Subject: Folding quadcopter with a wind-sensor mast

Hello,

We measure wind and air quality in the lowest few hundred metres for weather services and fire crews. We want an electric folding quadcopter with a mast for an ultrasonic wind head, and a logger with a screen that the crew can read on the ground. It should also record humidity, carbon dioxide and position. We expect to take 50 a year.

The wind head is a bought unit, 52 mm high, with four M2.5 threads on a 58 mm circle; it needs 12 V and speaks RS-232. Its middle must sit at least 350 mm above the highest point of the propellers, and it must keep its heading.

The craft also carries other people's instruments, up to 3 kg, close under its centre. Some hang on two M3 bolts 52 mm apart, others clamp to 12 mm rails at 176 mm centres. Leave 200 mm of height for the bolted ones.

One person lifts it from the van, so 15 kg at most with battery but without payload. Folded, it stands in a bay 600 by 600 mm and 920 mm high. The arms must open and fold without tools. Our launch pad is 1.5 m square, and the propellers must stay inside it.

We own chargers for 12-cell, 44.4 V lithium packs. Plan on 0.35 hours in the air with our own instruments, at an average of 1,600 W. Expect drizzle, dust and rough grass; it will sometimes come down with its whole weight on one end of one skid.

It should cost no more than 7,000 euros to make, without the wind head. We assume the usual light-engineering shop, with machining, sheet metal, welding, composites, plastics and printing, and outside firms for castings, mouldings, finishing and electronics.

Regards,
Field Operations

# The design

**What the brief asks of the craft**

At the limits the craft weighs 15 + 3 = 18 kg, or 177 N: 44 N a rotor. My mass budget is 11.5 kg without payload. The pieces as drawn come to an estimated 12.8 kg, so I use 12.8 kg for hover: 31 N a rotor. The hard landing is 177 N on one skid end.

**Lift from a 1.5 m pad**

1. *Propellers of 610 mm.* Four discs of 0.29 m² need 830 W of ideal power at 12.8 kg. The allowed 1,600 W then asks for 52% overall efficiency. Propellers of 457 mm would need 1,110 W ideal, or 2,130 W at the same efficiency, and miss the target. The larger ones sweep a square of about 1,330 mm, with about 110 mm between neighbours.

2. *Direct-drive motors.* Each rotor gives 118 N at 6,300 rpm for 3 N m. Four give 472 N, 2.7 times the heaviest craft. Hover at 18 kg takes 3 × 44/118 = 1.1 N m, against 1.5 rated. At 180 rpm per volt, 3 N m needs 57 A, where the controller cuts off. A gear would add mass and wear for torque that the motor already has.

3. *Folding blades on hardened sleeves.* A 45 g blade with its centre of mass some 0.13 m out pulls 0.045 × 0.13 × 660² = 2.5 kN. An 8 mm sleeve, sunk into hub and strap, carries this; the M4 bolt only clamps. A disc spring gives the friction that holds a blade at rest.

4. *Controller under its motor.* The pod's lower half is the controller's heat sink, in the propeller's wash. Only a supply pair and a signal lead run down the arm.

**Arms that fold past the payload**

5. *Fold down, not sideways.* Arms folded level along the sides would cross, because each is longer than half the body, and would need two levels. Folded down, they use the height that the payload already demands. The hinge is 407 mm above the floor; the folded pod clears the ground by 13 mm.

6. *Hinge below the tube, latch above.* Thrust turns the arm up and presses the socket against the root, so the latch is out of that path. It holds the arm's weight: a pod of about 0.9 kg and its tube pull with 3.3 N m, which over a 48 mm lever is up to 69 N. The hinge is set to 3 N m of friction, so a released arm sinks gently at first, and a hand folds it the rest of the way.

7. *Carbon tube, 30 by 2 mm.* Full thrust gives 118 × 307 = 36 N m at the socket's mouth, or 31 MPa. Stiffness decides. With a 0.9 kg pod on a rigid root, this tube rings at about 71 Hz and a 25 mm one at 53 Hz, while hover turns at 54 Hz.

8. *Two deck plates 50 mm apart.* They take each arm's moment as a push and a pull of about 890 N. I choose 2 mm 7075 aluminium, cut by laser. Carbon would save some 0.3 kg, but the mass target has room and the price does not. Phenolic laminate serves the bay frame for the same reason.

**Air that the propellers have not stirred**

9. *A telescopic mast.* The wind head's middle stands 943 mm above the floor, about 390 mm above the highest blade tip at rest. Even with the least height asked for, 350 mm, a fixed mast would make the craft about 930 mm high and miss the bay. This one stands 969 mm high and slides down 136 mm, to 833 mm. A flat on the upper tube, pins and a peg keep the heading; the logger corrects a fixed 14° turn of the head.

10. *Mast tied to the antenna post.* A printed block joins the two 593 mm up, and clamps both mast tubes.

**Battery, payload and ground**

11. *A 16 Ah pack under the deck.* It holds 44.4 × 16 = 710 Wh; the flight takes 1,600 × 0.35 = 560 Wh. It slides out to the rear over a low lip, and two straps hold it.

12. *A crossbar at 238 mm.* Bolted payloads hang here; the rails run above, at 176 mm centres.

13. *Splayed box-section legs with nylon joints.* With 177 N on one skid end, 265 mm from the leg, the tongue of the skid clamp (21 by 28 mm without its slit) sees 47 N m, or 17 MPa at its root. Its two bolt holes leave 14 mm of the 21: 25 MPa, if the whole moment reaches them. The skid, a 16 by 1.5 mm tube, takes 177 × 235 mm = 42 N m where it leaves the clamp: 183 MPa. Weight that comes down all at once counts double even without a drop: 2 × 183 = 366 MPa. 6061-T6 yields near 275 and would bend, so the skids are of anodised 7075-T6, with a yield above 450 MPa, at a higher price.

**Leads through a hinge**

14. Each arm has a 12 AWG pair and a signal lead in a nylon conduit. The fold draws 50 mm of lead; a loop between the decks gives 70 mm. The facing mouths of root and socket are flared. The wind head's lead winds loosely round the mast, so that it can slide.
15. *A 60 A fuse for each arm, on the distribution board.* The pack's fuse must pass the current of all four motors, and alone it could let an arm's leads burn. Full thrust draws 50 A an arm, and the controller cuts off at 57 A, so the arm's fuse holds. With some 0.06 ohms in pack and leads, a short draws 44.4/0.06 = 740 A. That heats the silicone-covered pair to 200 °C in about 0.4 s; the fuse melts within 0.04 s.

**Making 50 a year**

- Roots, sockets, latches, pods and hubs: milled aluminium, with inside corners for standard cutters.
- Deck plates and battery cradle: laser-cut, the cradle then bent.
- Brackets, collars, shelf and boxes: sintered nylon, without moulds.
- Canopy: vacuum-formed ASA with draft, on one cheap tool.
- Skid cushions: EPDM, pressed in a simple two-part mould.
- Masts and legs: cut tube and section, drilled in jigs where bolts or pins pass.
- Bought: wound stators, magnet rings, bearings, blades, carbon tubes, battery, flight controller, receivers, sensors and connectors.

**Assembly and service**

1. Build and balance the motors. Fit each controller to its heat sink, rivet in the tube, solder the leads, then plug the motor on from above.
2. Add socket, root and latch to each arm.
3. Fit distribution board and arms to the lower deck, then belly panels, flight controller, cradle and rails.
4. Bolt on the undercarriage, then the instruments.
5. Close the upper deck, which carries post and mast.
6. Fit canopy, mast block, wind head and battery. Check the motors' directions before the propellers go on.

For service, undo two screws and unplug two leads: the block lifts off with the upper mast. Four more screws free the canopy.

**Check against the brief**

- Wind head's height: met, about 390 mm against 350. Interface and heading: met, with four M2.5 screws on a 58 mm circle, 12 V and RS-232 at the adapter board, and the flat, pins and peg.
- Logger with screen, humidity, carbon dioxide and position: provided.
- Payload of 3 kg: thrust is enough; height met, 238 mm against 200; both mountings provided. Bolted payloads hang under the centre; those on the rails must reach round the battery, so their balance is to be tested.
- 15 kg: 12.8 kg by estimate; to be weighed.
- Folded bay: met, 500 by 540 by 833 mm in 600 by 600 by 920.
- Arms without tools: met, by a thumb latch on each. The mast's clamp does need a key.
- Pad: met, about 1,330 mm of 1,500.
- 44.4 V packs: met, with 12 cells in series.
- 0.35 h at 1,600 W: to be tested; it uses 79% of the pack. With 3 kg aboard I expect about 15 minutes.
- Drizzle and dust: to be tested. Each controller's room is sealed and drained, but the motors and the instrument box are open to the air. The distribution board, the boards in that box and in the logger, and the sensors' boards outside have no coating in the model yet; one must be specified first, and kept off the sensing elements.
- Landing on one skid end: to be tested. By calculation the skid holds the whole weight even when it comes down all at once, with 366 MPa of 450. The clamp's tongue then sees 2 × 17 = 34 MPa at its root, of about 45 for sintered nylon, but up to 2 × 25 = 50 MPa at its bolt holes. Either the tongue must be widened, or the moment that reaches the holes worked out and shown to be low enough. A drop adds to both, so impact is still to be tested, and the nylon joints with it.
- 7,000 euros: not costed; parts and work must be priced for 50 a year before release. Aluminium decks, phenolic plates and mould-free nylon serve it.

Weak spots that stay open: on the real decks the arms are estimated to ring at 45 to 58 Hz, which includes hover speed, so rotors and blade pairs must be balanced. That only lessens the shaking: decks, roots or tubes must also be stiffened until the arms ring clear of hover, which turns at 54 Hz, and at 64 Hz with 18 kg. The 13 mm under a folded pod suits a flat floor, not tall grass. I have yet to ask whether the crew will fold it on grass; if so, the legs must grow, for which the bay leaves 920 − 833 = 87 mm.

One more, which needs a test: a weaker fault in an arm's leads, of 60 to 120 A, heats them slowly, and may overheat the 12 AWG pair before the arm's fuse blows. Before release the fuse must be tried at such currents, with the leads in their tube. A smaller fuse is no way out: it could blow at full thrust, where losing a rotor would bring the craft down.

design.py (build123d, millimetres) builds the pieces and their assembly, and ends with product, the parts list, where each made piece names the folder of its shop programs. Its other words: bodies: what moves as one, the first standing still; joins: how the copies of a body hold; joints: a tree, each at 0 in the pose drawn; stops: copies that meet at the end of a range; springs: their two ends; cables: drawn only; order: each copy with the way it comes from, and how far; show: about six seconds of the product at work; carries: the load of its use; yearly: how many are made in a year; spec: the ratings, loads, sizes and flows of such a product; drives: what moves each axis; tools: tool points with their payload; balances: it walks, flies, swims or balances. Part 1 of 4:

FILE: design.py
"""Folding quadcopter with a wind-sensor mast. The nose points to -y."""
import functools
import math

from build123d import *


YEARLY = 50

# Holes
M2_5, M3, M4, M5, M6 = 2.5, 3, 4, 5, 6
PITCH = {2: 0.4, M2_5: 0.45, M3: 0.5, M4: 0.7, M5: 0.8}
CLEAR = {2: 2.4, M2_5: 2.9, M3: 3.4, M4: 4.5, M5: 5.5}
PILOT, SMALL_PILOT = 2.3, 1.7  # for 2.9 and 2.2 tapping screws in nylon
RIVET_HOLE = 3.3
WASHERS = {M3: (7, 3.2, 0.5), M4: (9, 4.3, 0.8), M5: (10, 5.3, 1), M6: (12, 6.4, 1.6)}  # ISO 7089
LEAD_IN = 0.4
EDGE_BREAK = 0.3  # on cut edges that a hand meets
SLIP, PRESS, GLUE_GAP = 0.04, 0.04, 0.1  # on the diameter
CORNER_R = 3.2  # inside corners, for a 6 mm cutter

# Arms: front left, front right, rear right, rear left
ARM_ANGLES = (225, 315, 45, 135)
ARM_HANDS = (1, -1, 1, -1)  # 1 turns anticlockwise, seen from above; diagonal rotors share a hand, so that the torques cancel
ROTOR_ANGLES = (95, 160, 110, 60)
ROOT_R, ROOT_Z = 150, 431  # where the tube's axis meets the root's stop face
DIHEDRAL = 5
ARM_REACH = 365  # stop face to rotor axis
TUBE_D, TUBE_WALL, TUBE_START = 30, 2, 7
FOLD = 90
THRUST = 118

# Arm root and hinge
ROOT_W, ROOT_BACK = 30, -46
ROOT_WINDOW = (-41, -8, -20, 12)
ROOT_SCREWS = [(x, y) for x in (-36, -23) for y in (-10, 10)]
CABLE_BORE, CABLE_FLARE, ROOT_FLARE_X, CONDUIT_D, CONDUIT = 22, 2, 1.5, 13, (-56, 70)
HINGE = (15, -25)  # along and above the tube's axis; the folded pod clears the floor by 13
HINGE_D, HINGE_LUG_R, KEEL_W = 6, 6, 16
BUSH_D, BUSH_L, BUSH_FLANGE = 8, 6, (12, 1)
FORK_W, FORK_X, FORK_FLOOR = KEEL_W + 2 * BUSH_FLANGE[1], 3, -34.5  # the nut draws the cheeks onto the flanges until the fold takes 3 N m
CHIN_LEVER, CHIN_KNEE, CHIN_TIP = 21, -37, 5  # the stop of the folded arm
CATCH, CATCH_D, CATCH_BORE, CATCH_EAR_R = (-5.5, 27), 5, 4.98, 5.5

# Tube socket and latch
SOCKET_D, SOCKET_L, SOCKET_BLEND = 36, 58, 6.5
SOCKET_SCREWS, SOCKET_SCREW_Z, SOCKET_LUG_R = (33, 53), -22.5, 4.5
KEEL_BOTTOM, KEEL_END = SOCKET_SCREW_Z - SOCKET_LUG_R, SOCKET_SCREWS[0] + SOCKET_LUG_R
SOCKET_SLIT, SOCKET_SLIT_X, SOCKET_RIVET_X = 2.5, 23, 31
LATCH_PIVOT, LATCH_LUG_W, LATCH_LUG_R = (19, 23), 8, 4.5
LATCH_W, LATCH_TRAVEL, LATCH_PLAY, LATCH_BORE = 18, 16, 0.15, 4.05
LATCH_POCKET, LATCH_CEILING, LATCH_HOOK, LATCH_THROAT = (-9, 14), 5.2, 4, 0.3
LATCH_REST, LATCH_HEEL = (-16, -10), (3, 17)  # the feet that lie on the socket, shut and open
SPRING_X, SPRING_D, SPRING_WIRE, SPRING_SEAT_D, SOCKET_SEAT, LATCH_SEAT = 10.5, 5.4, 0.8, 6, 1.8, 1.4
SPRING_L = LATCH_PIVOT[1] + LATCH_CEILING - SOCKET_D / 2 + SOCKET_SEAT + LATCH_SEAT
SPRING_FREE, SPRING_COILS = 16, 8  # 12 N shut, 26 N open

# Pod: the origin lies where the rotor's axis meets the tube's
POD_D, POD_TOP, POD_BOTTOM = 72, 18, -13
POD_NOSE, NOSE_W, NOSE_ROOT, NOSE_BEVEL = 46.5, 30, (26, 23), 7
POD_TAIL, NECK_W, NECK_BLEND, TUBE_END = -91, 44, 12, -38
NECK_TOP, NECK_CROWN, NECK_EAVE, NECK_SHOULDER = 17.5, 18, 5, -46
CLAMP_SCREWS = [(x, y) for x in (-86, -76.5) for y in (-18.5, 18.5)]
POD_SCREWS = [(x, y) for x in (-22, 22) for y in (-22, 22)]
CLAMP_RIB_D = 9.2
POD_RIVET_X, POD_RIVET_Z, POD_RIVET_SEAT = -85.5, -16.5, 7  # sunk in the heat sink's band
VENT_W, VENT_ANGLES = 4, (139, 150, 210, 221)  # air into the motor's seat, and water out of it
ARM_LEADS = [(4, 3.6, -1, "red rubber"), (4, -3.6, -1, "black rubber"), (2.5, 0, 4, "grey rubber")]  # 12 AWG pair and signal: size, place in the tube
BUNG_L, BUNG_CORE, BUNG_RIB, BUNG_GRIP = 10, 22, 3, 1.4  # the tube squeezes ribs 2.7 high by 0.7, or 26%
POD_ROOM_D, POD_CEILING, MOTOR_SEAT = 64, 11.5, 14
POD_BOSS_R, POD_DUCT_W, POD_TAP, POD_SCREW_SEAT = 4, 29, 8, 5
WEEP_D, WEEPS = 2, [(-32, -13.2), (-32, 13.2)]  # at the low end of the room
PHASE_R, PHASE_ANGLES, PHASE_HOLE = 26, (-20, 0, 20), 6
BULLET_D, BULLET_L, BULLET_GRIP, BULLET_SOCKET = 4, 17, 7, (5.5, 10)  # 4 mm bullet connectors
PHASE_BUSH_L, PHASE_FLANGE = 3.5, (8, 1)
SINK_FLOOR, FIN_ROOT, FIN_TOP, FIN_GAP, FIN_DEPTH = -6, -8, -3, 2, 2
FIN_PITCH, FIN_FIRST, FIN_COUNT = 4, -68, 26
RAIL_BOTTOM, BAND_R, BAND_BLEND, BAND_END, WINDOW, WINDOW_W = -11, 17.5, 10.5, -36, (-80, -46), 22
CLAMP_GAP, CLAMP_GAP_END = 0.5, -48
SINK_BOSSES, SINK_BOSS_D, SINK_BOSS_Z = [(-2, -20), (-2, 20)], 8, -17
LAMP_X, LAMP_BOARD, LAMP_Z, LAMP_DUCT = 41, (24, 9, 1), -6, 4
LENS_BOTTOM, LENS_WALL, LENS_W, LENS_CELL, LENS_GROOVE = -12, 1.2, 33, 7.5, (0.8, 0.4)
PAD_T, BOARD_T = 0.5, 1.6
ESC_D, ESC_TAB, ESC_NOTCH_R = 62.6, (37, 24), 4.6
ESC_POWER, ESC_SIGNAL, ESC_LAMP = (-32.5, 7.5), (-32.5, 0), (5, -26)
ESC_TOP = SINK_FLOOR + PAD_T + BOARD_T
BULLET_Z = ESC_TOP + BULLET_SOCKET[1] - BULLET_GRIP

# Motor: 6218 outrunner, 24 slots, 28 magnets
STATOR_D, STATOR_BORE, STATOR_Z, STACK, SLOTS, END_TURNS = 62, 38, 21.5, 18, 24, 3
MAGNETS, AIR_GAP, MAGNET_T = 28, 0.5, 2.8
BEARING = (10, 22, 6)  # 6900
BEARING_SEAT = BEARING[1] - 0.01  # M7
BEARING_Z = (POD_CEILING, 35)
BASE_D, BASE_SPIGOT, BASE_BORE, BASE_PCD, BASE_TAP = 42, 25, 18, 32, 7
BASE_TOP = BEARING_Z[1] + BEARING[2]
RING_Z, RING_BORE = 19.5, STATOR_D + 2 * (AIR_GAP + MAGNET_T)
BELL_D, BELL_Z, BELL_TOP, BELL_WEB, BELL_SPIGOT, BELL_SPIGOT_BORE = 71, 42, 50, 2.5, 2, 65
BELL_GROOVES, GROOVE_W, GROOVE_DEPTH = (43, 45.2, 47.4), 1.2, 1
BELL_HUB_D, BELL_HUB_Z, BELL_WINDOWS, BELL_WINDOW_R, BELL_WINDOW_W, BELL_WINDOW_ARC = 38, 43, 6, 25.5, 9, 28
SHAFT_SEAT, SHAFT_HEAD, SHAFT_HEAD_H, SHAFT_TAP = 12, 15, 2.5, 9
WAVE_D, WAVE_T, WAVE_H = 12.6, 0.2, 0.8
RETAINER_D, RETAINER_T = 13.5, 2
JOURNAL, SHAFT_END, SHAFT_SHOULDER = BEARING[0] - 0.01, BEARING_Z[0], BASE_TOP + WAVE_H  # g5: both inner rings slide on
RING_PRESS = 0.09  # with retaining compound

# Propeller: 24 x 10 inch, folding. At 6300 rpm it takes 3 N m; a blade pulls 2.5 kN, with 50 MPa in its shank and 70 in its eye, of 150.
PIVOT_R, HUB_PCD, HUB_T, HUB_END_D, HUB_TOWER = 26, 30, 8, 16, 8.5
HUB_SCREWS = [(HUB_PCD / 2 * math.cos(a), HUB_PCD / 2 * math.sin(a)) for a in map(math.radians, range(45, 360, 90))]
BOLT_SEAT, BOLT_POCKET, BOLT_HOLE = 4.3, 7.5, 4.2
BLADE_ROOT_D, BLADE_ROOT_T, BLADE_BUSH = 22, 9, 10
BLADE_WASHER = (16, 8.4, 1)
DISC_SPRING, DISC_SPRING_H = (16, 8.2, 0.4), 0.6  # DIN 2093 C, 0.9 high when free; 140 N give the blade 0.3 N m of friction
STRAP_W, STRAP_T, STRAP_DISC, STRAP_DISC_T, STRAP_DISC_D = 12, 6, 1.5, 2.5, 19
BLADE_Z = BELL_TOP + HUB_TOWER + DISC_SPRING_H + BLADE_WASHER[2]
STRAP_Z = BLADE_Z + BLADE_ROOT_T + BLADE_WASHER[2]
PIVOT_D, PIVOT_CHAMFER, PIVOT_IN_HUB, PIVOT_IN_STRAP = 8, 0.2, 1.5, 1  # a hardened sleeve, which the blade bolt clamps with 7 kN
PIVOT_Z = BELL_TOP + HUB_TOWER - PIVOT_IN_HUB
PIVOT_L = STRAP_Z + PIVOT_IN_STRAP - PIVOT_Z
BLADE_STATIONS, BLADE_LAND, BLADE_FOLD = 30, 0.9, (-112, 126)  # until the shank meets a hub screw
# from the pivot: leading and trailing edge across, their heights, thickness, its share above the chord
BLADE = [(5.5, 9.3, -9.3, 4.5, 4.5, 8.6, 0.5), (14, 10, -10.5, 4.8, 4.2, 8.4, 0.5), (24, 12, -15, 5.6, 1.5, 7.2, 0.6), (38, 15, -25, 7, -3.5, 5.8, 0.8),
         (56, 19, -33, 8, -7.5, 5.2, 0.85), (80, 20, -34, 8.5, -6.5, 4.6, 0.85), (125, 19, -32, 8.5, -3.2, 3.8, 0.85), (175, 16, -27, 7.3, -0.9, 3, 0.85),
         (225, 11, -21, 5.3, 0, 2.4, 0.85), (260, 7, -17, 3.5, 0.4, 1.8, 0.85), (273, 1, -14, 2, 0.3, 1.6, 0.85), (279, -6, -11, 0.8, 0.2, 1.4, 0.85)]

# Centre body
DECK_Z, PLATE_T, DECK_GAP = 400, 2, 50
FLOOR_Z, ROOF_Z = DECK_Z + PLATE_T, DECK_Z + PLATE_T + DECK_GAP
LOWER_OUTLINE = [(155, 41), (120, 87), (87, 120), (62, 138)]  # one quarter
UPPER_OUTLINE = [(163, 42), (110, 77), (77, 110), (62, 145)]  # one quarter
SPACER_D, SPACERS = 6, [(25, 128)]  # one quarter
LEG_SPACER_D = 8  # on each bolt of the undercarriage, so that both plates take a landing
KEY_HOLE = 5  # over the screws that hold the rails
UPPER_WINDOWS = [(-72, 0, 66, 76), (72, 0, 66, 76), (0, -72, 64, 64)]
FRONT_DUCT, REAR_DUCT, DUCT_D = (0, -110), (-57, 119), 20  # the main lead comes down beside the battery's way out
# canopy and belly rings: height, half width, half length, half of the end flat, half of the side flat, diagonal corner, roundness
CANOPY = [(0, 175, 156, 74, 52, 126, 0.4), (34, 172, 153, 73, 51, 124, 0.4)]
DOME = [CANOPY[-1], (39, 168, 150, 72, 51, 121, 0.42), (43, 151, 146, 70, 50, 114, 0.46), (51, 124, 137, 64, 49, 100, 0.52), (69, 102, 118, 52, 45, 83, 0.62),
        (91, 78, 95, 39, 38, 64, 0.74), (107, 57, 73, 27, 29, 48, 0.84), (117, 36, 50, 17, 20, 31, 0.9), (122, 10, 14, 5, 6, 9, 0.9)]
CANOPY_Z, CANOPY_WALL, NOTCH_W, NOTCH_R, NOTCH_CORNER = 421, 1.7, 42, 128, 9
CANOPY_DRAFT = math.degrees(math.atan2(CANOPY[0][1] - CANOPY[1][1], CANOPY[1][0]))
CANOPY_SCREW_Y, CANOPY_SCREW_Z, CANOPY_DUCT = 20, 10, (-24, 52)
BELLY = [(0, 159, 142, 65, 44, 113, 0.2), (22, 172, 153, 73, 51, 123, 0.3)]
BELLY_WALL, BELLY_GAP, SIDE_TAB, TAB_H = 2.2, 52, (147, 38), 9
PANEL_SEAT, PANEL_TURN, PANEL_BOSS = (86, 132.3, 8), 31, (10, 3.5)  # the screws at the ends of an end panel
PANEL_BLOCK, PANEL_BLOCK_HOLE = (10, 18, 11), 13.5

# Avionics
STACK_R, STACK_SIDE, PDB_LIFT, PDB_T, STACK_LIFT, TRAY_T = 44, 80, 8, 2, 15, 2
STACK_HOLES = [(STACK_R, 0), (0, STACK_R), (-STACK_R, 0), (0, -STACK_R)]
PDB_Z = FLOOR_Z + PDB_LIFT
TRAY_Z = PDB_Z + PDB_T + STACK_LIFT
PDB_INLET, PDB_INLET_D, PDB_12V, PDB_PAYLOAD = (10, 35), 4.6, (10, -36), (36, 0)
ARM_FUSE, ARM_FUSE_GAP = (12, 8, 5), 2  # one behind each arm's socket
XT60, XT60_PITCH, XT60_PIN = (16, 15.6, 8.2), 7.2, 2.7  # AMASS XT60
XT60_R = STACK_SIDE / 2 - XT60[0]
CONTROLLER, CONTROLLER_PAD = (44, 74, 16), 2
POWER_MODULE, POWER_MODULE_Y = (34, 30, 18), 80
RECEIVER, RECEIVER_AT = (30, 46, 14), (-26, -84)

# Battery
BATTERY, BATTERY_Y = (100, 228, 82), 14  # 48 cells 21700 in three nested blocks, and the protection board at the rear
QS8, QS8_Z = (26, 11, 12), 30  # the plug's nose, and its height on the pack
CRADLE_T, CRADLE_BEND, CRADLE_W, CRADLE_L, CRADLE_H, CRADLE_FLANGE = 2, 2, 106, 136, 99, 17
CRADLE_SCREWS = [(x, y) for x in (-63, 63) for y in (-58, 58)]
TONGUE_W, TONGUE_PLAY, FRONT_STOP, REAR_LIP = 70, 0.5, 20, 9  # the pack drops in behind the lip, and the straps keep it down
MAT_T, STRAP_Y, WEBBING = 1.5, (-30, 30), (20, 1.2)
BATTERY_Z = DECK_Z - CRADLE_H + CRADLE_T + MAT_T

# Undercarriage: a leg's sizes run from the skid's axis up the leg
TRACK, SKID_Z, SPLAY = 470, 15, 14
SKID_D, SKID_WALL, SKID_L = 16, 1.5, 530
CUSHION_D, CUSHION_L, CUSHION_NECK, CUSHION_NECK_L, CUSHION_END, CUSHION_GRIP = 30, 32, 22, 22, 5, 0.4
LEG, LEG_WALL, LEG_FOOT, LEG_TOP = (32, 30), 1.5, 72, 388
LEG_BOLTS = [(3.5, 381), (-11, 316), (-11, 251)]
ANKLE_BOLT_X, ANKLE_BOLT_Z, TEE_BOLT_Z = 7, 81, 34
ANKLE, ANKLE_FOOT, ANKLE_TONGUE, ANKLE_SEAT, ANKLE_BEVEL = (39, 38), 25, 30, 17.5, 3
TEE_TONGUE, TEE_ROOT_R = (22, 28, 26), 1
TEE_L, TEE_D, TEE_SLIT, TEE_SCREW = 60, 24, 1, (13, 13)
BRACKET_FOOT, BRACKET_GAP, BRACKET_FLANGE, BRACKET_FLANGE_T = 243, 35, (107, 152, 34.5), 7
BRACKET_BOLTS = [(x, y) for x in (114, 136) for y in (-29, 29)]
BAY_BOTTOM, BAY_SILL, BAY_T = 238, 267, 2.5
BAY_EDGE = [(80, BAY_SILL), (80, 308), (89, 317), (89, 355), (95, 355), (104, 364)]
BAY_WINDOW = [(118, 270), (151, 270), (131, 347), (118, 347)]
BAY_BLACK, BAY_BRIGHT, BAY_HOLE = [(104, 347), (93, 304), (56, 253)], [(105, 246), (131, 246)], (26, 246)  # a payload hangs on two bolts in the free holes
TIE_BASE = (-160, 305)
SKID_TIES = [(-1, -115), (-1, -175), (1, -150), (1, -195)]

# Payload rails, shelf and instruments
RAIL_X, RAIL_Z, RAIL_D, RAIL_WALL, RAIL_FRONT, RAIL_L = 88, 384, 12, 1, -197, 260
HANGER_Y, CLAMP_L, CLAMP_W, CLAMP_PITCH, CLAMP_SLIT, CLAMP_JAW = 45, 32, 12, 22, 1, 9
SHELF_Y, SHELF_Z, SHELF_T, SHELF_W, SHELF_D, SHELF_TONGUE = -190, 387, 9, 212, 40, (124, 72)
SHELF_PAD = 2  # under the right collar's screws
CAMERA, CAMERA_Z, CAMERA_SCREW_X, CAMERA_SOCKET, CAMERA_FAN = 44, 411, 8, (-18.5, -3), 18
BOX, BOX_Y, BOX_WALL = (104, 87, 58), -178, 2
BOX_Z = SHELF_Z - BOX[1] / 2
BOX_SCREWS = [(x, y) for x in (-30, 30) for y in (-163, -130)]
LID_SCREWS = [(x, y) for x in (-47, 47) for y in (-38.5, 38.5)]
BOX_INLET, BOX_SIDE_DUCT, LID_DUCT = (-28, 27), (8, -24), (0, 28)
DIPOLE, DIPOLE_Y, DIPOLE_Z = (35, 9, 0.3), -142, 328  # the radio's antennas inside the nylon box, one on its floor and one upright on its wall
ADAPTER, ADAPTER_LIFT, ADAPTER_Y = (76, 52), 6, -10
ADAPTER_HOLES = [(x, y) for x in (-33, 33) for y in (-21, 21)]
ADAPTER_INLETS, ADAPTER_OUTLETS = (9, -18), (32, -9)
LOGGER, LOGGER_Z, LOGGER_WALL, FACE_T, FACE_RIM = (94, 54, 16), 328, 2.2, 1.5, 1.2
LOGGER_SCREW_X, LOGGER_BOARD_Z, LOGGER_HOLES = 20, 8, [(-40.5, -20), (-40.5, 20)]
LOGGER_POSTS = [(40.5, -21.5), (12, 20)]
SCREEN, SCREEN_X, LOGGER_LAMP_X, USB_X = (55, 41), 10.5, -22.5, 27
PANEL, SCREEN_PAD = (60.3, 42.7), (44, 22, 1.5)  # a 2.4 inch panel, which lights 49 x 37
LEAD_SLOT, LEAD_SLOT_X = (14, 2), -15  # for the screen's flat lead
SWITCH, SWITCH_STEM = (6, 6, 3.5), (3.5, 4.2)
KEY_X, ROUND_KEY_Y, BLUE_KEY_Y, SQUARE_KEY_Y, BIG_KEY, SMALL_KEY = -31, 16.5, (5.5, -3.5), -15.5, 11, 7
PATCH_AT, COAX_DUCT, COAX_X, COAX_HOLE = (48, -172), (33, -184), 40, 5.5  # the MMCX coupling of the antenna's lead passes both holes
SENSOR_PORTS, PORT_Z = (-12, 0, 12), 5.5
PLUG_AT, PLUG_TILT = (-55, -175, 403), 40

# Antenna post and sensor mast
POST_D, POST_WALL, POST_HOLE, MAST_Y, MAST_D, MAST_WALL = 16, 1, 3.2, 85, 28, 1.5
FOOT_T, FOOT_H, FOOT_WALL, FOOT_RIM, POST_PCD, POST_DUCT, MAST_PCD, MAST_DUCT = 5, 28, 3, 4, 32, 10, 44, 16
FOOT_Z = ROOF_Z + PLATE_T
BLOCK_Z, BLOCK_H, BLOCK_TOWER, BLOCK_SOCKET, BLOCK_SCREW_Z = 593, 28, 47, 22, 20
BLOCK_CLAMP_Y, BLOCK_CLAMP_Z, BLOCK_EAR = 23, (11, 36), 14
GNSS, GNSS_CHEEK, HELIX_D, HELIX_H = (31, 52, 17), 2.2, 25, 57
SMA = {"d": 6.35, "pitch": 0.706}  # 1/4-36 UNS
UPPER_D, UPPER_WALL, TIP_D, TIP_WALL, UPPER_TOP, TIP_LAP = 13, 1.4, 10, 1, 771, 30
MAST_FLAT = UPPER_D / 2 - 0.6  # keeps the wind head's heading
PISTON_D, PISTON_L, PISTON_PIN = MAST_D - 2 * MAST_WALL - 0.4, 20, 3
PISTON_Z = BLOCK_Z + BLOCK_SOCKET - PISTON_L
MAST_TRAVEL = PISTON_Z - FOOT_Z - FOOT_T
TIP_PIN, TIP_PIN_HOLE, TIP_PIN_DROP = 2, 2.1, 7
CAP_Z, CAP_D, CAP_H, CAP_SOCKET = 876, 26, 20, 10
CAP_PIN_L, PEG_D, PEG_L, PEG_R = 24, 3, 3, 5.5  # a pin and a peg clock the head on the tip
WIND_LEAD, CAP_TIE_Z = 2.5, 892
CROSS_Z, CROSS_T, CROSS_R, CROSS_W, HEAD_TURN = 910, 7, 49, 11, -14  # the logger takes the head's turn as a fixed offset
CROSS_HOLE_R, CROSS_BOLTS = 45, (180, 270)
HEAD_R, HEAD_W, HEAD_H, HEAD_DECK, HEAD_POST_R, HEAD_POST_D, HEAD_SCREW_R = 42, 16, 52, 8.5, 37, 3, 29

UP = (Align.CENTER, Align.CENTER, Align.MIN)
DOWN = (Align.CENTER, Align.CENTER, Align.MAX)
CUT = Mode.SUBTRACT
MIDDLE = ((0, 0),)


def block(x, y, z, mode=Mode.ADD):
    """A box between three pairs of limits."""
    with Locations((min(x), min(y), min(z))):
        Box(abs(x[1] - x[0]), abs(y[1] - y[0]), abs(z[1] - z[0]), align=Align.MIN, mode=mode)


def bosses(d, start, end, places=MIDDLE, plane=Plane.XY, mode=Mode.ADD):
    """Cylinders square to a plane, between two heights over it."""
    with Locations(plane.offset(min(start, end))), Locations(*places):
        Cylinder(d / 2, abs(end - start), align=UP, mode=mode)


def holes(d, start, end, places=MIDDLE, plane=Plane.XY):
    bosses(d, start, end, places, plane, CUT)


def tapped(d, start, end, places=MIDDLE, plane=Plane.XY):
    """Blind threads, with the core hole three pitches deeper."""
    holes(d, start, end, places, plane)
    holes(d - PITCH[d], start, end + math.copysign(3 * PITCH[d], end - start), places, plane)


def lead_in(d, height, way, places=MIDDLE, plane=Plane.XY):
    """Chamfers at the mouths of holes that open upward (1) or downward (-1)."""
    with Locations(plane.offset(height - way * LEAD_IN / 2)), Locations(*places):
        Cone(*(d / 2, d / 2 + LEAD_IN)[::way], LEAD_IN, mode=CUT)


def nut_pockets(start, end, places, plane=Plane.XY, turn=0):
    """Hexagons that keep M3 nuts from turning."""
    with BuildSketch(plane.offset(start)) as pockets:
        with Locations(*places):
            RegularPolygon(2.9, 6, major_radius=False, rotation=turn)
    extrude(pockets.sketch, amount=end - start, mode=CUT)


def nearest(sketch, point):
    return sketch.vertices().sort_by_distance(point)[0]


def across(width):
    return -width / 2, width / 2


def turned(point, angle):
    c, s = math.cos(math.radians(angle)), math.sin(math.radians(angle))
    return point[0] * c - point[1] * s, point[0] * s + point[1] * c


def circle_of(pcd, first=45):
    return [turned((pcd / 2, 0), first + 90 * k) for k in range(4)]


def mirrored(points):
    return [(s * x, y) for s in (1, -1) for x, y in points]


def quartered(points):
    """One quarter's points, all the way round."""
    half = [*points, *((-x, y) for x, y in reversed(points))]
    return [*half, *((-x, -y) for x, y in half)]


def profile(points, plane=Plane.XZ):
    with BuildSketch(plane) as sketch:
        with BuildLine():
            Polyline(*points, close=True)
        make_face()
    return sketch.sketch


def even(rows, count):
    """Rows at even steps, on curves that pass through the given ones and never overshoot them."""
    steps = [math.hypot(b[0] - a[0], 1.5 * max(abs(v - u) for u, v in zip(a[1:3], b[1:3]))) for a, b in zip(rows, rows[1:])]
    rates = [[(v - u) / h for u, v in zip(a, b)] for a, b, h in zip(rows, rows[1:], steps)]
    slopes = [rates[0], *([2 * p * q / (p + q) if p * q > 0 else 0 for p, q in zip(a, b)] for a, b in zip(rates, rates[1:])), rates[-1]]
    out = []
    for i in range(count):
        s, k = i * sum(steps) / (count - 1), 0
        while k < len(steps) - 1 and s > steps[k]:
            s, k = s - steps[k], k + 1
        t, h = s / steps[k], steps[k]
        out.append([(1 + 2 * t) * (1 - t) ** 2 * a + t * (1 - t) ** 2 * h * p + t * t * (3 - 2 * t) * b + t * t * (t - 1) * h * q
                    for a, b, p, q in zip(rows[k], rows[k + 1], slopes[k], slopes[k + 1])])
    return out


# ---------------------------------------------------------------- arm

ROOT_BOTTOM, ROOT_TOP = FLOOR_Z - ROOT_Z, ROOF_Z - ROOT_Z
ROOT_HINGE, ROOT_CATCH = turned(HINGE, DIHEDRAL), turned(CATCH, DIHEDRAL)
TUBE_L = ARM_REACH + TUBE_END - TUBE_START


def flare(start, end):
    """Opens the cable way at 45 degrees, from one x to another, so that the leads meet no edge."""
    with Locations(Plane((start, 0, 0), z_dir=(end - start, 0, 0))):
        Cone(CABLE_BORE / 2, CABLE_BORE / 2 + abs(end - start), abs(end - start), align=UP, mode=CUT)


def make_arm_root():
    cheek, ear = HINGE[1] + HINGE_LUG_R, ROOT_CATCH[0] - CATCH_EAR_R
    stop, tip = HINGE[0] + KEEL_BOTTOM - HINGE[1], HINGE[1] - CHIN_LEVER  # where the folded keel lies
    with BuildPart() as root:
        with BuildSketch(Plane.XZ) as side:
            with BuildLine():
                chin = (turned(p, DIHEDRAL) for p in ((stop - CHIN_TIP, tip), (stop, tip), (stop, cheek), (0, cheek), (0, CATCH[1])))
                Polyline((ROOT_BACK, ROOT_BOTTOM), (0, ROOT_BOTTOM), (0, CHIN_KNEE), *chin, (ear, ROOT_CATCH[1]), (ear, ROOT_TOP), (ROOT_BACK, ROOT_TOP), close=True)
            make_face()
            with Locations(Location(turned((0, cheek), DIHEDRAL), DIHEDRAL)):
                Rectangle(HINGE[0], HINGE_LUG_R, align=(Align.MIN, Align.MAX))
            with Locations(ROOT_CATCH):
                Circle(CATCH_EAR_R)
            with Locations(ROOT_HINGE):
                Circle(HINGE_LUG_R)
            with Locations(turned((0.5, cheek + CORNER_R), DIHEDRAL)):
                Circle(CORNER_R, mode=CUT)  # relief for the socket's corner
            for corner in ((ear, ROOT_TOP), (0, ROOT_BOTTOM), (0, CHIN_KNEE), turned((stop, HINGE[1] - HINGE_LUG_R), DIHEDRAL)):
                fillet(nearest(side, corner), CORNER_R)
            with Locations((ROOT_WINDOW[0], ROOT_WINDOW[2])):
                RectangleRounded(ROOT_WINDOW[1] - ROOT_WINDOW[0], ROOT_WINDOW[3] - ROOT_WINDOW[2], 5.5, align=Align.MIN, mode=CUT)
        extrude(amount=ROOT_W / 2, both=True)
        holes(HINGE_D, *across(ROOT_W), [ROOT_HINGE], Plane.XZ)
        holes(CATCH_BORE, *across(ROOT_W), [ROOT_CATCH], Plane.XZ)
        for way in (1, -1):
            lead_in(HINGE_D, way * ROOT_W / 2, way, [ROOT_HINGE], Plane.XZ)
            lead_in(CATCH_BORE, way * ROOT_W / 2, way, [ROOT_CATCH], Plane.XZ)
        holes(CABLE_BORE, ROOT_BACK, 5, plane=Plane.YZ)
        flare(-CABLE_FLARE, ROOT_FLARE_X)
        with BuildSketch(Plane.YZ.offset(FORK_X)):
            with Locations((0, FORK_FLOOR)):
                RectangleRounded(FORK_W, -FORK_FLOOR, CORNER_R, align=(Align.CENTER, Align.MIN))
        extrude(amount=2 * HINGE[0], mode=CUT)
        block((ROOT_BACK, 5), across(LATCH_W + 1), (ROOT_TOP, 40), CUT)  # room for the hook
        holes(M3, ROOT_BOTTOM, ROOT_TOP, ROOT_SCREWS)
    return root.part


def make_tube_socket():
    r = SOCKET_D / 2
    with BuildPart() as socket:
        with BuildSketch(Plane.YZ) as end:
            Circle(r)
            Rectangle(KEEL_W, 2 * r, align=(Align.CENTER, Align.MAX))
            Rectangle(LATCH_LUG_W, 2 * r, align=(Align.CENTER, Align.MIN))
            fillet([v for v in end.vertices() if 1 < abs(v.X) < r - 1 and abs(v.Y) < r], SOCKET_BLEND)
        extrude(amount=SOCKET_L)
        for side in (1, -1):
            block((0, SOCKET_L), (side * LATCH_LUG_W / 2, side * r), (r, 2 * r), CUT)
            block((0, SOCKET_L), (side * KEEL_W / 2, side * r), (-r, -2 * r), CUT)
        block((0, SOCKET_L), across(SOCKET_D), (r, 2 * r), CUT)
        block((0, SOCKET_L), across(SOCKET_D), (-r, -2 * r), CUT)
        with BuildSketch(Plane.XZ) as keel:
            with Locations((0, -r)):
                Rectangle(SOCKET_L, 2, align=Align.MIN)
            with Locations(HINGE):
                Circle(HINGE_LUG_R)
                Rectangle(2 * HINGE_LUG_R, -r - HINGE[1], align=(Align.CENTER, Align.MIN))
            with Locations((HINGE[0], KEEL_BOTTOM)):
                Rectangle(KEEL_END - HINGE[0], -r - KEEL_BOTTOM, align=Align.MIN)  # its underside meets the root's chin
            with Locations((SOCKET_SCREWS[1], SOCKET_SCREW_Z)):
                Circle(SOCKET_LUG_R)
                Rectangle(2 * SOCKET_LUG_R, -r - SOCKET_SCREW_Z, align=(Align.CENTER, Align.MIN))
            fillet([v for v in keel.vertices() if abs(v.Y + r) < 0.01 and 1 < v.X < SOCKET_SCREWS[1]], CORNER_R)
            fillet(nearest(keel, (HINGE[0] + HINGE_LUG_R, KEEL_BOTTOM)), CORNER_R)
            fillet(nearest(keel, (KEEL_END, KEEL_BOTTOM)), 2)
        extrude(amount=KEEL_W / 2, both=True)
        with BuildSketch(Plane.XZ) as lug:
            with Locations((0, r)):
                Rectangle(SOCKET_L, 1, align=(Align.MIN, Align.MAX))
            with Locations(LATCH_PIVOT):
                Circle(LATCH_LUG_R)
                Rectangle(2 * LATCH_LUG_R, LATCH_PIVOT[1] - r, align=(Align.CENTER, Align.MAX))
            fillet([v for v in lug.vertices() if abs(v.Y - r) < 0.01 and 1 < v.X < SOCKET_L - 1], CORNER_R)
        extrude(amount=LATCH_LUG_W / 2, both=True)
        holes(TUBE_D, TUBE_START, SOCKET_L, plane=Plane.YZ)  # 30 mm arm tube
        lead_in(TUBE_D, SOCKET_L, 1, plane=Plane.YZ)
        holes(CABLE_BORE, 0, SOCKET_L, plane=Plane.YZ)
        flare(CABLE_FLARE, 0)
        with BuildSketch(Plane.XY):
            with Locations((SOCKET_SLIT_X + SOCKET_L / 2, 0)):
                SlotCenterToCenter(SOCKET_L, SOCKET_SLIT)
        extrude(amount=-2 * r, mode=CUT)
        holes(BUSH_D, *across(KEEL_W), [HINGE], Plane.XZ)
        for way in (1, -1):
            lead_in(BUSH_D, way * KEEL_W / 2, way, [HINGE], Plane.XZ)
        holes(LATCH_BORE, *across(SOCKET_D), [LATCH_PIVOT], Plane.XZ)
        holes(CLEAR[M3], *across(SOCKET_D), [(x, SOCKET_SCREW_Z) for x in SOCKET_SCREWS], Plane.XZ)
        holes(RIVET_HOLE, *across(SOCKET_D), [(SOCKET_RIVET_X, 0)], Plane.XZ)
        holes(SPRING_SEAT_D, r - SOCKET_SEAT, r + 1, [(LATCH_PIVOT[0] + SPRING_X, 0)])
    return socket.part


def make_latch():
    """The origin is the pivot. The hook's face lies square to the pull. Off the pin the latch rests on the socket, with its nose set to ride over the pin."""
    pin, r, sole = (CATCH[0] - LATCH_PIVOT[0], CATCH[1] - LATCH_PIVOT[1]), CATCH_D / 2, SOCKET_D / 2 - LATCH_PIVOT[1]
    rest, heel = [(x, sole) for x in LATCH_REST], [turned((x, sole), LATCH_TRAVEL) for x in LATCH_HEEL]
    slope, throat = math.degrees(math.atan2(pin[1], pin[0])), pin[1] + r + LATCH_THROAT
    seat, tip, nose = (turned((math.hypot(*pin) + r + out, down), slope) for out, down in ((0, -LATCH_THROAT), (0, LATCH_HOOK), (1.2, LATCH_HOOK)))
    with BuildPart() as latch:
        with BuildSketch(Plane.XZ) as side:
            with BuildLine():
                Polyline((-2, -4.5), *heel)
                ThreePointArc(heel[1], (25, 5.6), (33, 9))
                Line((33, 9), (33, 11))
                ThreePointArc((33, 11), (21, 10.6), (9, 7.8))  # thumb pad
                Polyline((9, 7.8), (2, 15), (-16, 15), (-28.5, 11.5), (-33, 5.5), nose, tip, seat)
                RadiusArc(seat, (pin[0], throat), r)
                Polyline((pin[0], throat), (-18.5, throat), *rest, (-2, -4.5))
            make_face()
            for corner, radius in (((9, 7.8), 3), ((2, 15), 5), ((-16, 15), 12), ((-28.5, 11.5), 5), ((-18.5, throat), 2.5), (rest[0], 1)):
                fillet(nearest(side, corner), radius)
        extrude(amount=LATCH_W / 2, both=True)
        with BuildSketch(Plane.XY.offset(LATCH_CEILING)):
            with Locations((sum(LATCH_POCKET) / 2, 0)):
                RectangleRounded(LATCH_POCKET[1] - LATCH_POCKET[0], LATCH_LUG_W + 2 * LATCH_PLAY, CORNER_R)
        extrude(amount=-15, mode=CUT)
        holes(SPRING_SEAT_D, 0, LATCH_CEILING + LATCH_SEAT, [(SPRING_X, 0)])
        holes(LATCH_BORE, *across(LATCH_W), plane=Plane.XZ)
    return latch.part


def make_sleeve(outer, bore, length):
    with BuildPart() as sleeve:
        Cylinder(outer / 2, length, align=UP)
        Cylinder(bore / 2, length, align=UP, mode=CUT)
    return sleeve.part


def make_flanged_bush(outer, bore, length, flange):
    """The flange lies on z = 0, and the body points down."""
    with BuildPart() as bush:
        bosses(flange[0], 0, flange[1])
        bosses(outer, -length, 0)
        holes(bore, -length, flange[1])
    return bush.part


def make_latch_spring():
    return make_sleeve(SPRING_D, SPRING_D - 2 * SPRING_WIRE, SPRING_L)


def make_arm_tube():
    """The rivets' holes are drilled through the socket and the heat sink."""
    with BuildPart() as tube:
        bosses(TUBE_D, 0, TUBE_L, plane=Plane.YZ)
        holes(TUBE_D - 2 * TUBE_WALL, 0, TUBE_L, plane=Plane.YZ)
        holes(RIVET_HOLE, *across(TUBE_D), [(SOCKET_RIVET_X - TUBE_START, 0)], Plane.XZ)
        holes(RIVET_HOLE, -TUBE_D, 0, [(ARM_REACH + POD_RIVET_X - TUBE_START, 0)])
    return tube.part


def make_cable_bung():
    """Grips the leads before their solder joints, and keeps water from running down the tube to the board."""
    with BuildPart() as bung:
        for start in (-BUNG_L, -BUNG_RIB):
            bosses(TUBE_D - 2 * TUBE_WALL + BUNG_GRIP, start, start + BUNG_RIB, plane=Plane.YZ)
        fillet(bung.edges().filter_by(GeomType.CIRCLE), 1.2)
        bosses(BUNG_CORE, -BUNG_L, 0, plane=Plane.YZ)
        for d, y, z, _ in ARM_LEADS:  # as the leads stretch them
            holes(d, -BUNG_L, 0, [(y, z)], Plane.YZ)
    return bung.part


# ---------------------------------------------------------------- pod

PHASE_HOLES = [turned((PHASE_R, 0), a) for a in PHASE_ANGLES]
FIN_GAPS = [FIN_FIRST + k * FIN_PITCH for k in range(FIN_COUNT)]


def pod_plan():
    with BuildSketch() as plan:
        Circle(POD_D / 2)
        Rectangle(-POD_TAIL, NECK_W, align=(Align.MAX, Align.CENTER))
        Polygon((NOSE_ROOT[0], -NOSE_ROOT[1]), (POD_NOSE, -NOSE_W / 2), (POD_NOSE, NOSE_W / 2), NOSE_ROOT, align=None)
        fillet([v for v in plan.vertices() if POD_TAIL + 1 < v.X < 0 and abs(v.Y) > 1], NECK_BLEND)
        fillet([v for v in plan.vertices() if 0 < v.X < POD_NOSE - 1], 8)
        fillet(plan.vertices().group_by(Axis.X)[-1], 3)
    return plan.sketch


def pod_room():
    with BuildSketch() as room:
        Circle(POD_ROOM_D / 2)
        Rectangle(-TUBE_END + 4, POD_DUCT_W, align=(Align.MAX, Align.CENTER))
        with Locations(*POD_SCREWS):
            Circle(POD_BOSS_R, mode=CUT)
        fillet([v for v in room.vertices() if abs(v.Y) > POD_DUCT_W / 2 + 1 or v.X < TUBE_END], CORNER_R)
    return room.sketch


def make_pod_housing():
    """It carries the motor, and plugs onto the speed controller from above. The split face and the tube's end are bedded in sealant."""
    with BuildPart() as housing:
        extrude(pod_plan(), amount=POD_TOP)
        block((POD_TAIL, NECK_SHOULDER), across(POD_D), (NECK_TOP, POD_TOP), CUT)
        for side in (1, -1):
            facet = [(side * NECK_CROWN / 2, NECK_TOP), (side * NECK_W / 2, NECK_EAVE), (side * NECK_W / 2, NECK_TOP)]
            extrude(profile(facet, Plane.YZ.offset(POD_TAIL)), amount=NECK_SHOULDER - POD_TAIL, dir=(1, 0, 0), mode=CUT)
        bevel = [(POD_NOSE - NOSE_BEVEL, POD_TOP), (POD_NOSE, POD_TOP - NOSE_BEVEL), (POD_NOSE, POD_TOP)]
        extrude(profile(bevel), amount=POD_D / 2, both=True, mode=CUT)
        with BuildSketch(Plane.XY.offset(NECK_EAVE)):  # seats of the clamp screws
            with Locations(*((POD_TAIL, y + math.copysign(3.5, y)) for _, y in CLAMP_SCREWS[:2])):
                RectangleRounded(2 * (CLAMP_SCREWS[-1][0] + 4 - POD_TAIL), 13, CORNER_R)
        extrude(amount=POD_TOP, mode=CUT)
        extrude(pod_room(), amount=POD_CEILING, mode=CUT)
        holes(POD_ROOM_D + 2, MOTOR_SEAT, POD_TOP)
        with BuildSketch(Plane.XY.offset(MOTOR_SEAT)):
            with Locations(*(Location((0, 0), a) for a in VENT_ANGLES)):
                Rectangle(POD_D, VENT_W, align=(Align.MIN, Align.CENTER))
        extrude(amount=POD_TOP, mode=CUT)
        holes(TUBE_D, POD_TAIL, TUBE_END, plane=Plane.YZ)  # 30 mm arm tube
        holes(BASE_SPIGOT, 0, POD_TOP)
        lead_in(BASE_SPIGOT, MOTOR_SEAT, 1)
        holes(CLEAR[M3], 0, POD_TOP, circle_of(BASE_PCD) + CLAMP_SCREWS)
        holes(PHASE_HOLE, 0, POD_TOP, PHASE_HOLES)
        tapped(M2_5, 0, POD_TAP, POD_SCREWS)
    return housing.part


def fin_ends():
    """The centres of the round ends of the grooves in one side."""
    plan = pod_plan().face()
    return [(x, round((Edge.make_line((x, 0), (x, POD_D)) & plan).length - FIN_DEPTH + FIN_GAP / 2, 1)) for x in FIN_GAPS]


def make_heat_sink():
    with BuildPart() as sink:
        with BuildSketch() as plan:
            add(pod_plan())
            with Locations(*CLAMP_SCREWS):
                Circle(CLAMP_RIB_D / 2)
            fillet([v for v in plan.vertices() if POD_TAIL < v.X < FIN_FIRST], CORNER_R)
        extrude(amount=-BAND_R - 1)
        block((LAMP_X, POD_NOSE), across(POD_D), (-POD_D, 0), CUT)
        block((BAND_END, POD_NOSE), across(POD_D), (-POD_D, POD_BOTTOM), CUT)
        with BuildSketch(Plane.YZ.offset(POD_TAIL)) as waste:  # leaves two rails, joined by the bands under the tube
            with Locations((0, RAIL_BOTTOM)):
                Rectangle(POD_D, BAND_R, align=(Align.CENTER, Align.MAX))
            Circle(BAND_R, mode=CUT)
            fillet([v for v in waste.vertices() if abs(v.Y - RAIL_BOTTOM) < 0.01 and abs(v.X) < BAND_R], BAND_BLEND)
        extrude(amount=BAND_END - POD_TAIL, mode=CUT)
        block(WINDOW, across(POD_D), (-BAND_R, RAIL_BOTTOM), CUT)
        with BuildSketch():
            with Locations((sum(WINDOW) / 2, 0)):
                RectangleRounded(WINDOW[1] - WINDOW[0], WINDOW_W, CORNER_R)
        extrude(amount=-BAND_R, mode=CUT)
        with Locations(*((x, 0, FIN_ROOT) for x in FIN_GAPS if x > BAND_END)):  # grooves between the fins, across the bottom
            Box(FIN_GAP, POD_D, FIN_ROOT - POD_BOTTOM, align=DOWN, mode=CUT)
        with BuildSketch(Plane.XY.offset(FIN_TOP)):  # and up the sides
            with Locations(*((x, side * (y + 2 * FIN_GAP)) for x, y in fin_ends() for side in (1, -1))):
                SlotCenterToCenter(4 * FIN_GAP, FIN_GAP, rotation=90)
        extrude(amount=-BAND_R, mode=CUT)
        holes(SINK_BOSS_D + 2 * FIN_GAP, POD_BOTTOM, FIN_ROOT, SINK_BOSSES)
        bosses(SINK_BOSS_D, SINK_BOSS_Z, FIN_ROOT, SINK_BOSSES)
        extrude(pod_room(), amount=SINK_FLOOR, mode=CUT)
        block((0, POD_NOSE), across(LAMP_DUCT), (SINK_FLOOR, 0), CUT)
        block((POD_TAIL, CLAMP_GAP_END), across(POD_D), (-CLAMP_GAP, 0), CUT)
        holes(TUBE_D, POD_TAIL, TUBE_END, plane=Plane.YZ)  # 30 mm arm tube
        holes(M3, -BAND_R, 0, CLAMP_SCREWS + SINK_BOSSES)
        holes(CLEAR[M2_5], -BAND_R, 0, POD_SCREWS)
        holes(POD_SCREW_SEAT, -BAND_R, FIN_ROOT, POD_SCREWS)
        holes(WEEP_D, FIN_ROOT, SINK_FLOOR, WEEPS)
        holes(RIVET_HOLE, -BAND_R, 0, [(POD_RIVET_X, 0)])
        holes(POD_RIVET_SEAT, -BAND_R, POD_RIVET_Z, [(POD_RIVET_X, 0)])
    return sink.part


def make_lens():
    with BuildPart() as lens:
        extrude(pod_plan(), amount=LENS_BOTTOM)
        block((LAMP_X, POD_NOSE), across(LENS_W), (LENS_BOTTOM, 0), Mode.INTERSECT)
        block((LAMP_X, POD_NOSE - LENS_WALL), across(LAMP_BOARD[0] + 0.6), (LENS_BOTTOM + LENS_WALL, -LENS_WALL), CUT)
        for y in across(LENS_CELL):  # a cell for each LED
            block((POD_NOSE - LENS_GROOVE[1], POD_NOSE), [y + s for s in across(LENS_GROOVE[0])], (LENS_BOTTOM, 0), CUT)
    return lens.part


def make_lamp_board():
    with BuildPart() as board:
        Box(*LAMP_BOARD, align=UP)
    return board.part


def make_esc_plate(thickness):
    with BuildPart() as plate:
        with BuildSketch() as plan:
            Circle(ESC_D / 2)
            Rectangle(*ESC_TAB, align=(Align.MAX, Align.CENTER))
            with Locations(*POD_SCREWS):
                Circle(ESC_NOTCH_R, mode=CUT)
            fillet([v for v in plan.vertices() if abs(v.Y) > 1], 2.5)
        extrude(amount=thickness)
        holes(3.2, 0, thickness, SINK_BOSSES)
    return plate.part


def make_speed_controller_board():
    return make_esc_plate(BOARD_T)


def make_phase_socket():
    (d, height), bore = BULLET_SOCKET, BULLET_D - PRESS
    with BuildPart() as socket:
        bosses(d, 0, height)
        holes(bore, height - BULLET_GRIP - 1, height)
        lead_in(bore, height, 1)
    return socket.part


def make_thermal_pad():
    return make_esc_plate(PAD_T)


def make_stator_base():
    with BuildPart() as base:
        bosses(BASE_SPIGOT - SLIP, POD_CEILING, MOTOR_SEAT)
        bosses(BASE_D, MOTOR_SEAT, STATOR_Z)
        bosses(STATOR_BORE - SLIP, STATOR_Z, BASE_TOP)
        chamfer(base.edges().group_by(Axis.Z)[-1], LEAD_IN)
        holes(BASE_BORE, POD_CEILING, BASE_TOP)
        for z in BEARING_Z:
            holes(BEARING_SEAT, z, z + BEARING[2])  # 6900 bearing
        lead_in(BEARING_SEAT, BASE_TOP, 1)
        lead_in(BEARING_SEAT, POD_CEILING, -1)
        tapped(M3, MOTOR_SEAT, MOTOR_SEAT + BASE_TAP, circle_of(BASE_PCD))
    return base.part

def make_stator_core():
    with BuildPart() as core:
        with BuildSketch():
            Circle(STATOR_D / 2)
            Circle(STATOR_D / 2 - 1, mode=CUT)
            with PolarLocations(STATOR_D / 2, SLOTS, 180 / SLOTS):
                Rectangle(4, 2, mode=CUT)
            with PolarLocations((STATOR_D + STATOR_BORE) / 4, SLOTS):
                Rectangle((STATOR_D - STATOR_BORE) / 2 - 1, 2.4)
            Circle(STATOR_BORE / 2 + 2.5)
            Circle(STATOR_BORE / 2, mode=CUT)
        extrude(amount=STACK)
    return core.part


def make_stator_winding():
    inner, outer = STATOR_BORE / 2 + 2.6, STATOR_D / 2 - 1.5
    with BuildPart() as winding:
        with BuildSketch(Plane.YZ.offset(inner)) as coil:
            with Locations((0, STACK / 2)):
                RectangleRounded(5.2, STACK + 2 * END_TURNS, 2)
                Rectangle(2.4, STACK, mode=CUT)
        with PolarLocations(0, SLOTS):
            add(extrude(amount=outer - inner, mode=Mode.PRIVATE))
        bosses(2 * inner + 3, -END_TURNS + 0.4, -0.4)  # the links from coil to coil
        holes(2 * inner - 0.4, -END_TURNS, 0)
    return winding.part


def make_magnet_ring():
    with BuildPart() as ring:
        with BuildSketch():
            Circle(RING_BORE / 2 - 0.03)
            Circle(STATOR_D / 2 + AIR_GAP, mode=CUT)
            with PolarLocations(STATOR_D / 2 + AIR_GAP, MAGNETS):
                Rectangle(2 * MAGNET_T - 1, 1.2, mode=CUT)
        extrude(amount=STACK)
    return ring.part


def make_flux_ring():
    with BuildPart() as ring:
        bosses(POD_D, RING_Z, BELL_Z)
        holes(RING_BORE, RING_Z, BELL_Z)
        lead_in(RING_BORE, BELL_Z, 1)
    return ring.part


def make_bell():
    """With its shaft, ring and magnets it is balanced to G 2.5, by putty under the web."""
    web = BELL_TOP - BELL_WEB
    with BuildPart() as bell:
        bosses(BELL_D, BELL_Z, BELL_TOP)
        bosses(RING_BORE + RING_PRESS, BELL_Z - BELL_SPIGOT, BELL_Z)
        chamfer(bell.edges().group_by(Axis.Z)[0] + bell.edges().group_by(Axis.Z)[-1], LEAD_IN)
        for z in BELL_GROOVES:
            with BuildSketch(Plane.XZ):
                with Locations((BELL_D / 2 - GROOVE_DEPTH, z)):
                    Rectangle(2, GROOVE_W, align=Align.MIN)
            revolve(axis=Axis.Z, mode=CUT)
        holes(BELL_SPIGOT_BORE, BELL_Z - BELL_SPIGOT, web)
        bosses(BELL_HUB_D, BELL_HUB_Z, web)
        holes(SHAFT_SEAT, BELL_HUB_Z, BELL_TOP)
        lead_in(SHAFT_SEAT, BELL_TOP, 1)
        holes(M3, BELL_HUB_Z, BELL_TOP, HUB_SCREWS)
        with BuildSketch(Plane.XY.offset(web)):  # the spokes fan air through the windings
            with PolarLocations(0, BELL_WINDOWS):
                SlotArc(Edge.make_circle(BELL_WINDOW_R, start_angle=-BELL_WINDOW_ARC / 2, end_angle=BELL_WINDOW_ARC / 2), BELL_WINDOW_W)
        extrude(amount=BELL_WEB, mode=CUT)
    return bell.part


def make_motor_shaft():
    with BuildPart() as shaft:
        bosses(JOURNAL, SHAFT_END, SHAFT_SHOULDER)  # 6900 bearings
        bosses(SHAFT_SEAT + PRESS, SHAFT_SHOULDER, BELL_TOP)
        bosses(SHAFT_HEAD - SLIP, BELL_TOP, BELL_TOP + SHAFT_HEAD_H)  # pilots the propeller hub
        chamfer(shaft.edges().group_by(Axis.Z)[0] + shaft.edges().group_by(Axis.Z)[-1], LEAD_IN)
        tapped(M4, SHAFT_END, SHAFT_END + SHAFT_TAP)
    return shaft.part


def make_retainer():
    """Passes the thrust to the lower bearing; the wave washer over the upper one takes up the play. Its screw carries no torque."""
    return make_sleeve(RETAINER_D, CLEAR[M4], RETAINER_T)


def make_wave_washer():
    def wave(radius):
        rise = (WAVE_H - WAVE_T) / 2
        return Edge.make_spline([(*turned((radius, 0), a), rise + rise * math.cos(math.radians(3 * a))) for a in range(0, 360, 10)], periodic=True)

    with BuildPart() as washer:
        extrude(Face.make_surface_from_curves(wave(BEARING[0] / 2 + 0.05), wave(WAVE_D / 2)), amount=WAVE_T, dir=(0, 0, 1))
    return washer.part


# ---------------------------------------------------------------- propeller

PIVOTS = [(PIVOT_R, 0), (-PIVOT_R, 0)]


def make_propeller_hub():
    with BuildPart() as hub:
        with BuildSketch() as plan:
            SlotCenterToCenter(2 * PIVOT_R, HUB_END_D)
            RectangleRounded(HUB_PCD, HUB_PCD, 3.5)
            fillet([v for v in plan.vertices() if abs(abs(v.Y) - HUB_END_D / 2) < 0.01 and abs(v.X) < PIVOT_R - 1], CORNER_R)
        extrude(amount=HUB_T)
        bosses(HUB_END_D, HUB_T, HUB_TOWER, PIVOTS)
        holes(SHAFT_HEAD, 0, HUB_T)
        lead_in(SHAFT_HEAD, 0, -1)
        holes(CLEAR[M3], 0, HUB_T, HUB_SCREWS)
        holes(BOLT_HOLE, 0, HUB_TOWER, PIVOTS)
        holes(PIVOT_D, HUB_TOWER - PIVOT_IN_HUB, HUB_TOWER, PIVOTS)
        holes(BOLT_POCKET, 0, BOLT_SEAT, PIVOTS)
    return hub.part


def make_propeller_strap():
    with BuildPart() as strap:
        with BuildSketch(Plane.XY.offset(STRAP_DISC)):
            SlotCenterToCenter(2 * PIVOT_R, STRAP_W)
        extrude(amount=STRAP_T - STRAP_DISC)
        bosses(STRAP_DISC_D, 0, STRAP_DISC_T, PIVOTS)
        holes(M4, 0, STRAP_T, PIVOTS)
        holes(PIVOT_D, 0, PIVOT_IN_STRAP, PIVOTS)
    return strap.part


def make_pivot_sleeve():
    """The blade turns on it; hub, sleeve and strap are bolted solid."""
    with BuildPart() as sleeve:
        bosses(PIVOT_D - SLIP / 2, 0, PIVOT_L)
        chamfer(sleeve.edges().filter_by(GeomType.CIRCLE), PIVOT_CHAMFER)
        holes(BOLT_HOLE, 0, PIVOT_L)
    return sleeve.part


def make_disc_spring():
    (outer, bore, t), cone = DISC_SPRING, DISC_SPRING_H - DISC_SPRING[2]
    with BuildPart() as spring:
        revolve(profile([(bore / 2, 0), (outer / 2, cone), (outer / 2, cone + t), (bore / 2, t)]), Axis.Z)
    return spring.part


def aerofoil(x, lead, trail, lead_z, trail_z, thick, above):
    stations = (0, 0.04, 0.12, 0.3, 0.5, 0.7, 0.88, 1)
    blunt = (0.85 - above) / 0.35  # the shank is oval, the blade has a sharp tail
    faces = []
    for way, share in ((1, above), (-1, 1 - above)):
        swell = [blunt * 2 * math.sqrt(u * (1 - u)) + (1 - blunt) * 2.6 * math.sqrt(u) * (1 - u) for u in stations]
        faces.append([Vector(x, lead + u * (trail - lead), lead_z + u * (trail_z - lead_z) + way * (BLADE_LAND / 2 + share * (thick - BLADE_LAND) * s)) for u,
                      s in zip(stations, swell)])
    top, bottom = faces
    steps = [math.sqrt(u) for u in stations]
    return Wire([Edge.make_spline(top, parameters=steps), Edge.make_line(top[-1], bottom[-1]), Edge.make_spline(bottom, parameters=steps), Edge.make_line(bottom[0], top[0])])


@functools.cache
def make_blade_ccw():
    with BuildPart() as blade:
        bosses(BLADE_ROOT_D, 0, BLADE_ROOT_T)
        add(Solid.make_loft([aerofoil(*row) for row in even(BLADE, BLADE_STATIONS)]))
        holes(BLADE_BUSH, 0, BLADE_ROOT_T)
    return blade.part


def make_blade_cw():
    with BuildPart() as blade:
        add(mirror(make_blade_ccw(), Plane.XZ, mode=Mode.PRIVATE))
    return blade.part


# ---------------------------------------------------------------- centre body

ROOT_HOLES = [turned((ROOT_R + x, y), a) for a in ARM_ANGLES for x, y in ROOT_SCREWS]
SPACER_HOLES = quartered(SPACERS)
PANEL_SEATS = [Pos(side * PANEL_SEAT[0], *PANEL_SEAT[1:]) * Rot(0, 0, -side * PANEL_TURN) for side in (1, -1)]  # y points out of the panel
BLOCK_HOLE = tuple((PANEL_SEATS[0] * Pos(0, -PANEL_BOSS[1] - PANEL_BLOCK_HOLE)).position)[:2]
TAB_HOLES = quartered([SIDE_TAB, BLOCK_HOLE])
LEG_HOLES = mirrored(BRACKET_BOLTS)
HANGERS = quartered([(RAIL_X, HANGER_Y)])
HANGER_HOLES = [(x + dx, y) for x, y in HANGERS for dx in across(CLAMP_PITCH)]
FOOT_HOLES = circle_of(POST_PCD) + [(x, MAST_Y + y) for x, y in circle_of(MAST_PCD)]


def make_lower_plate():
    with BuildPart() as plate:
        with BuildSketch() as plan:
            Polygon(*quartered(LOWER_OUTLINE), align=None)
            fillet(plan.vertices(), 6)
        extrude(amount=PLATE_T)
        chamfer(plate.faces().filter_by(Plane.XY).edges(), EDGE_BREAK)
        holes(CLEAR[M3], 0, PLATE_T, ROOT_HOLES + SPACER_HOLES + TAB_HOLES + HANGER_HOLES + STACK_HOLES)
        holes(CLEAR[M4], 0, PLATE_T, LEG_HOLES + CRADLE_SCREWS)
        holes(DUCT_D, 0, PLATE_T, [FRONT_DUCT, REAR_DUCT])
        chamfer([e for e in plate.edges().filter_by(GeomType.CIRCLE) if math.isclose(e.radius, DUCT_D / 2)], EDGE_BREAK)
    return plate.part


def make_upper_plate():
    with BuildPart() as plate:
        with BuildSketch() as plan:
            Polygon(*quartered(UPPER_OUTLINE), align=None)
            fillet(plan.vertices(), 6)
            for x, y, width, length in UPPER_WINDOWS:
                with Locations((x, y)):
                    RectangleRounded(width, length, 12, mode=CUT)
        extrude(amount=PLATE_T)
        holes(CLEAR[M3], 0, PLATE_T, ROOT_HOLES + SPACER_HOLES + FOOT_HOLES)
        holes(CLEAR[M4], 0, PLATE_T, LEG_HOLES)
        holes(KEY_HOLE, 0, PLATE_T, HANGER_HOLES)
        holes(POST_DUCT, 0, PLATE_T, [(0, 0), CANOPY_DUCT])
    return plate.part


def ring(z, half_w, half_l, end_flat, side_flat, corner, roundness):
    """A twelve-sided outline with blended corners."""
    corners = [Vector(x, y, z) for x, y in quartered([(half_w, side_flat), (corner, corner), (end_flat, half_l)])]
    edges = []
    for before, here, after in zip(corners[-1:] + corners, corners, corners[1:] + corners[:1]):
        start, end = here + (before - here) * (roundness / 2), here + (after - here) * (roundness / 2)
        edges += [Edge.make_bezier(start, here, end), Edge.make_line(end, after + (here - after) * (roundness / 2))]
    return Wire(edges)


def inset(row, wall, before, after, drop=True):
    """A ring of a shell's inner face, square off the slope between its neighbours; without drop it stays at its height."""
    sides = ((1, 1), (2, 1), (5, math.sqrt(2)))
    slopes = [math.atan2(after[0] - before[0], (before[i] - after[i]) * f) for i, f in sides]
    down = drop * wall * math.cos(min(slopes))
    dx, dy, corner = ((wall - down * math.cos(slope)) / math.sin(slope) / f for slope, (_, f) in zip(slopes, sides))
    return row[0] - down, row[1] - dx, row[2] - dy, row[3] - dy / 4, row[4] - dx / 4, row[5] - corner, row[6]


@functools.cache
def canopy_form(wall=0, below=0):
    """The canopy as a solid, or with a wall the room inside it; below draws the skirt on under the rim."""
    def skirt(z):
        return [p + (q - p) * z / CANOPY[1][0] for p, q in zip(*CANOPY)]

    fine = even(DOME, 211)
    rows = [skirt(CANOPY[1][0] - 1), *fine, fine[-1]]
    dome = [inset(rows[k], wall, rows[k - 1], rows[k + 1]) for k in range(1, len(rows), 5)]
    with BuildPart() as form:
        add(Solid.make_loft([ring(*inset(skirt(-below), wall, *CANOPY, drop=False)), ring(*dome[0])], ruled=True))
        add(Solid.make_loft([ring(*row) for row in dome]), clean=False)
    return form.part


def skirt_plane(side):
    """The outer face of the skirt, at the height of its screws."""
    x = CANOPY[0][1] - CANOPY_SCREW_Z * math.tan(math.radians(CANOPY_DRAFT))
    out = turned((1, 0), CANOPY_DRAFT)
    return Plane((side * x, 0, CANOPY_SCREW_Z), (0, 1, 0), (side * out[0], 0, out[1]))


SKIRT_HOLES = [(-CANOPY_SCREW_Y, 0), (CANOPY_SCREW_Y, 0)]
CANOPY_HOLES = [(POST_D + 2, (0, 0)), (MAST_D + 2, (0, MAST_Y)), (10, CANOPY_DUCT)]
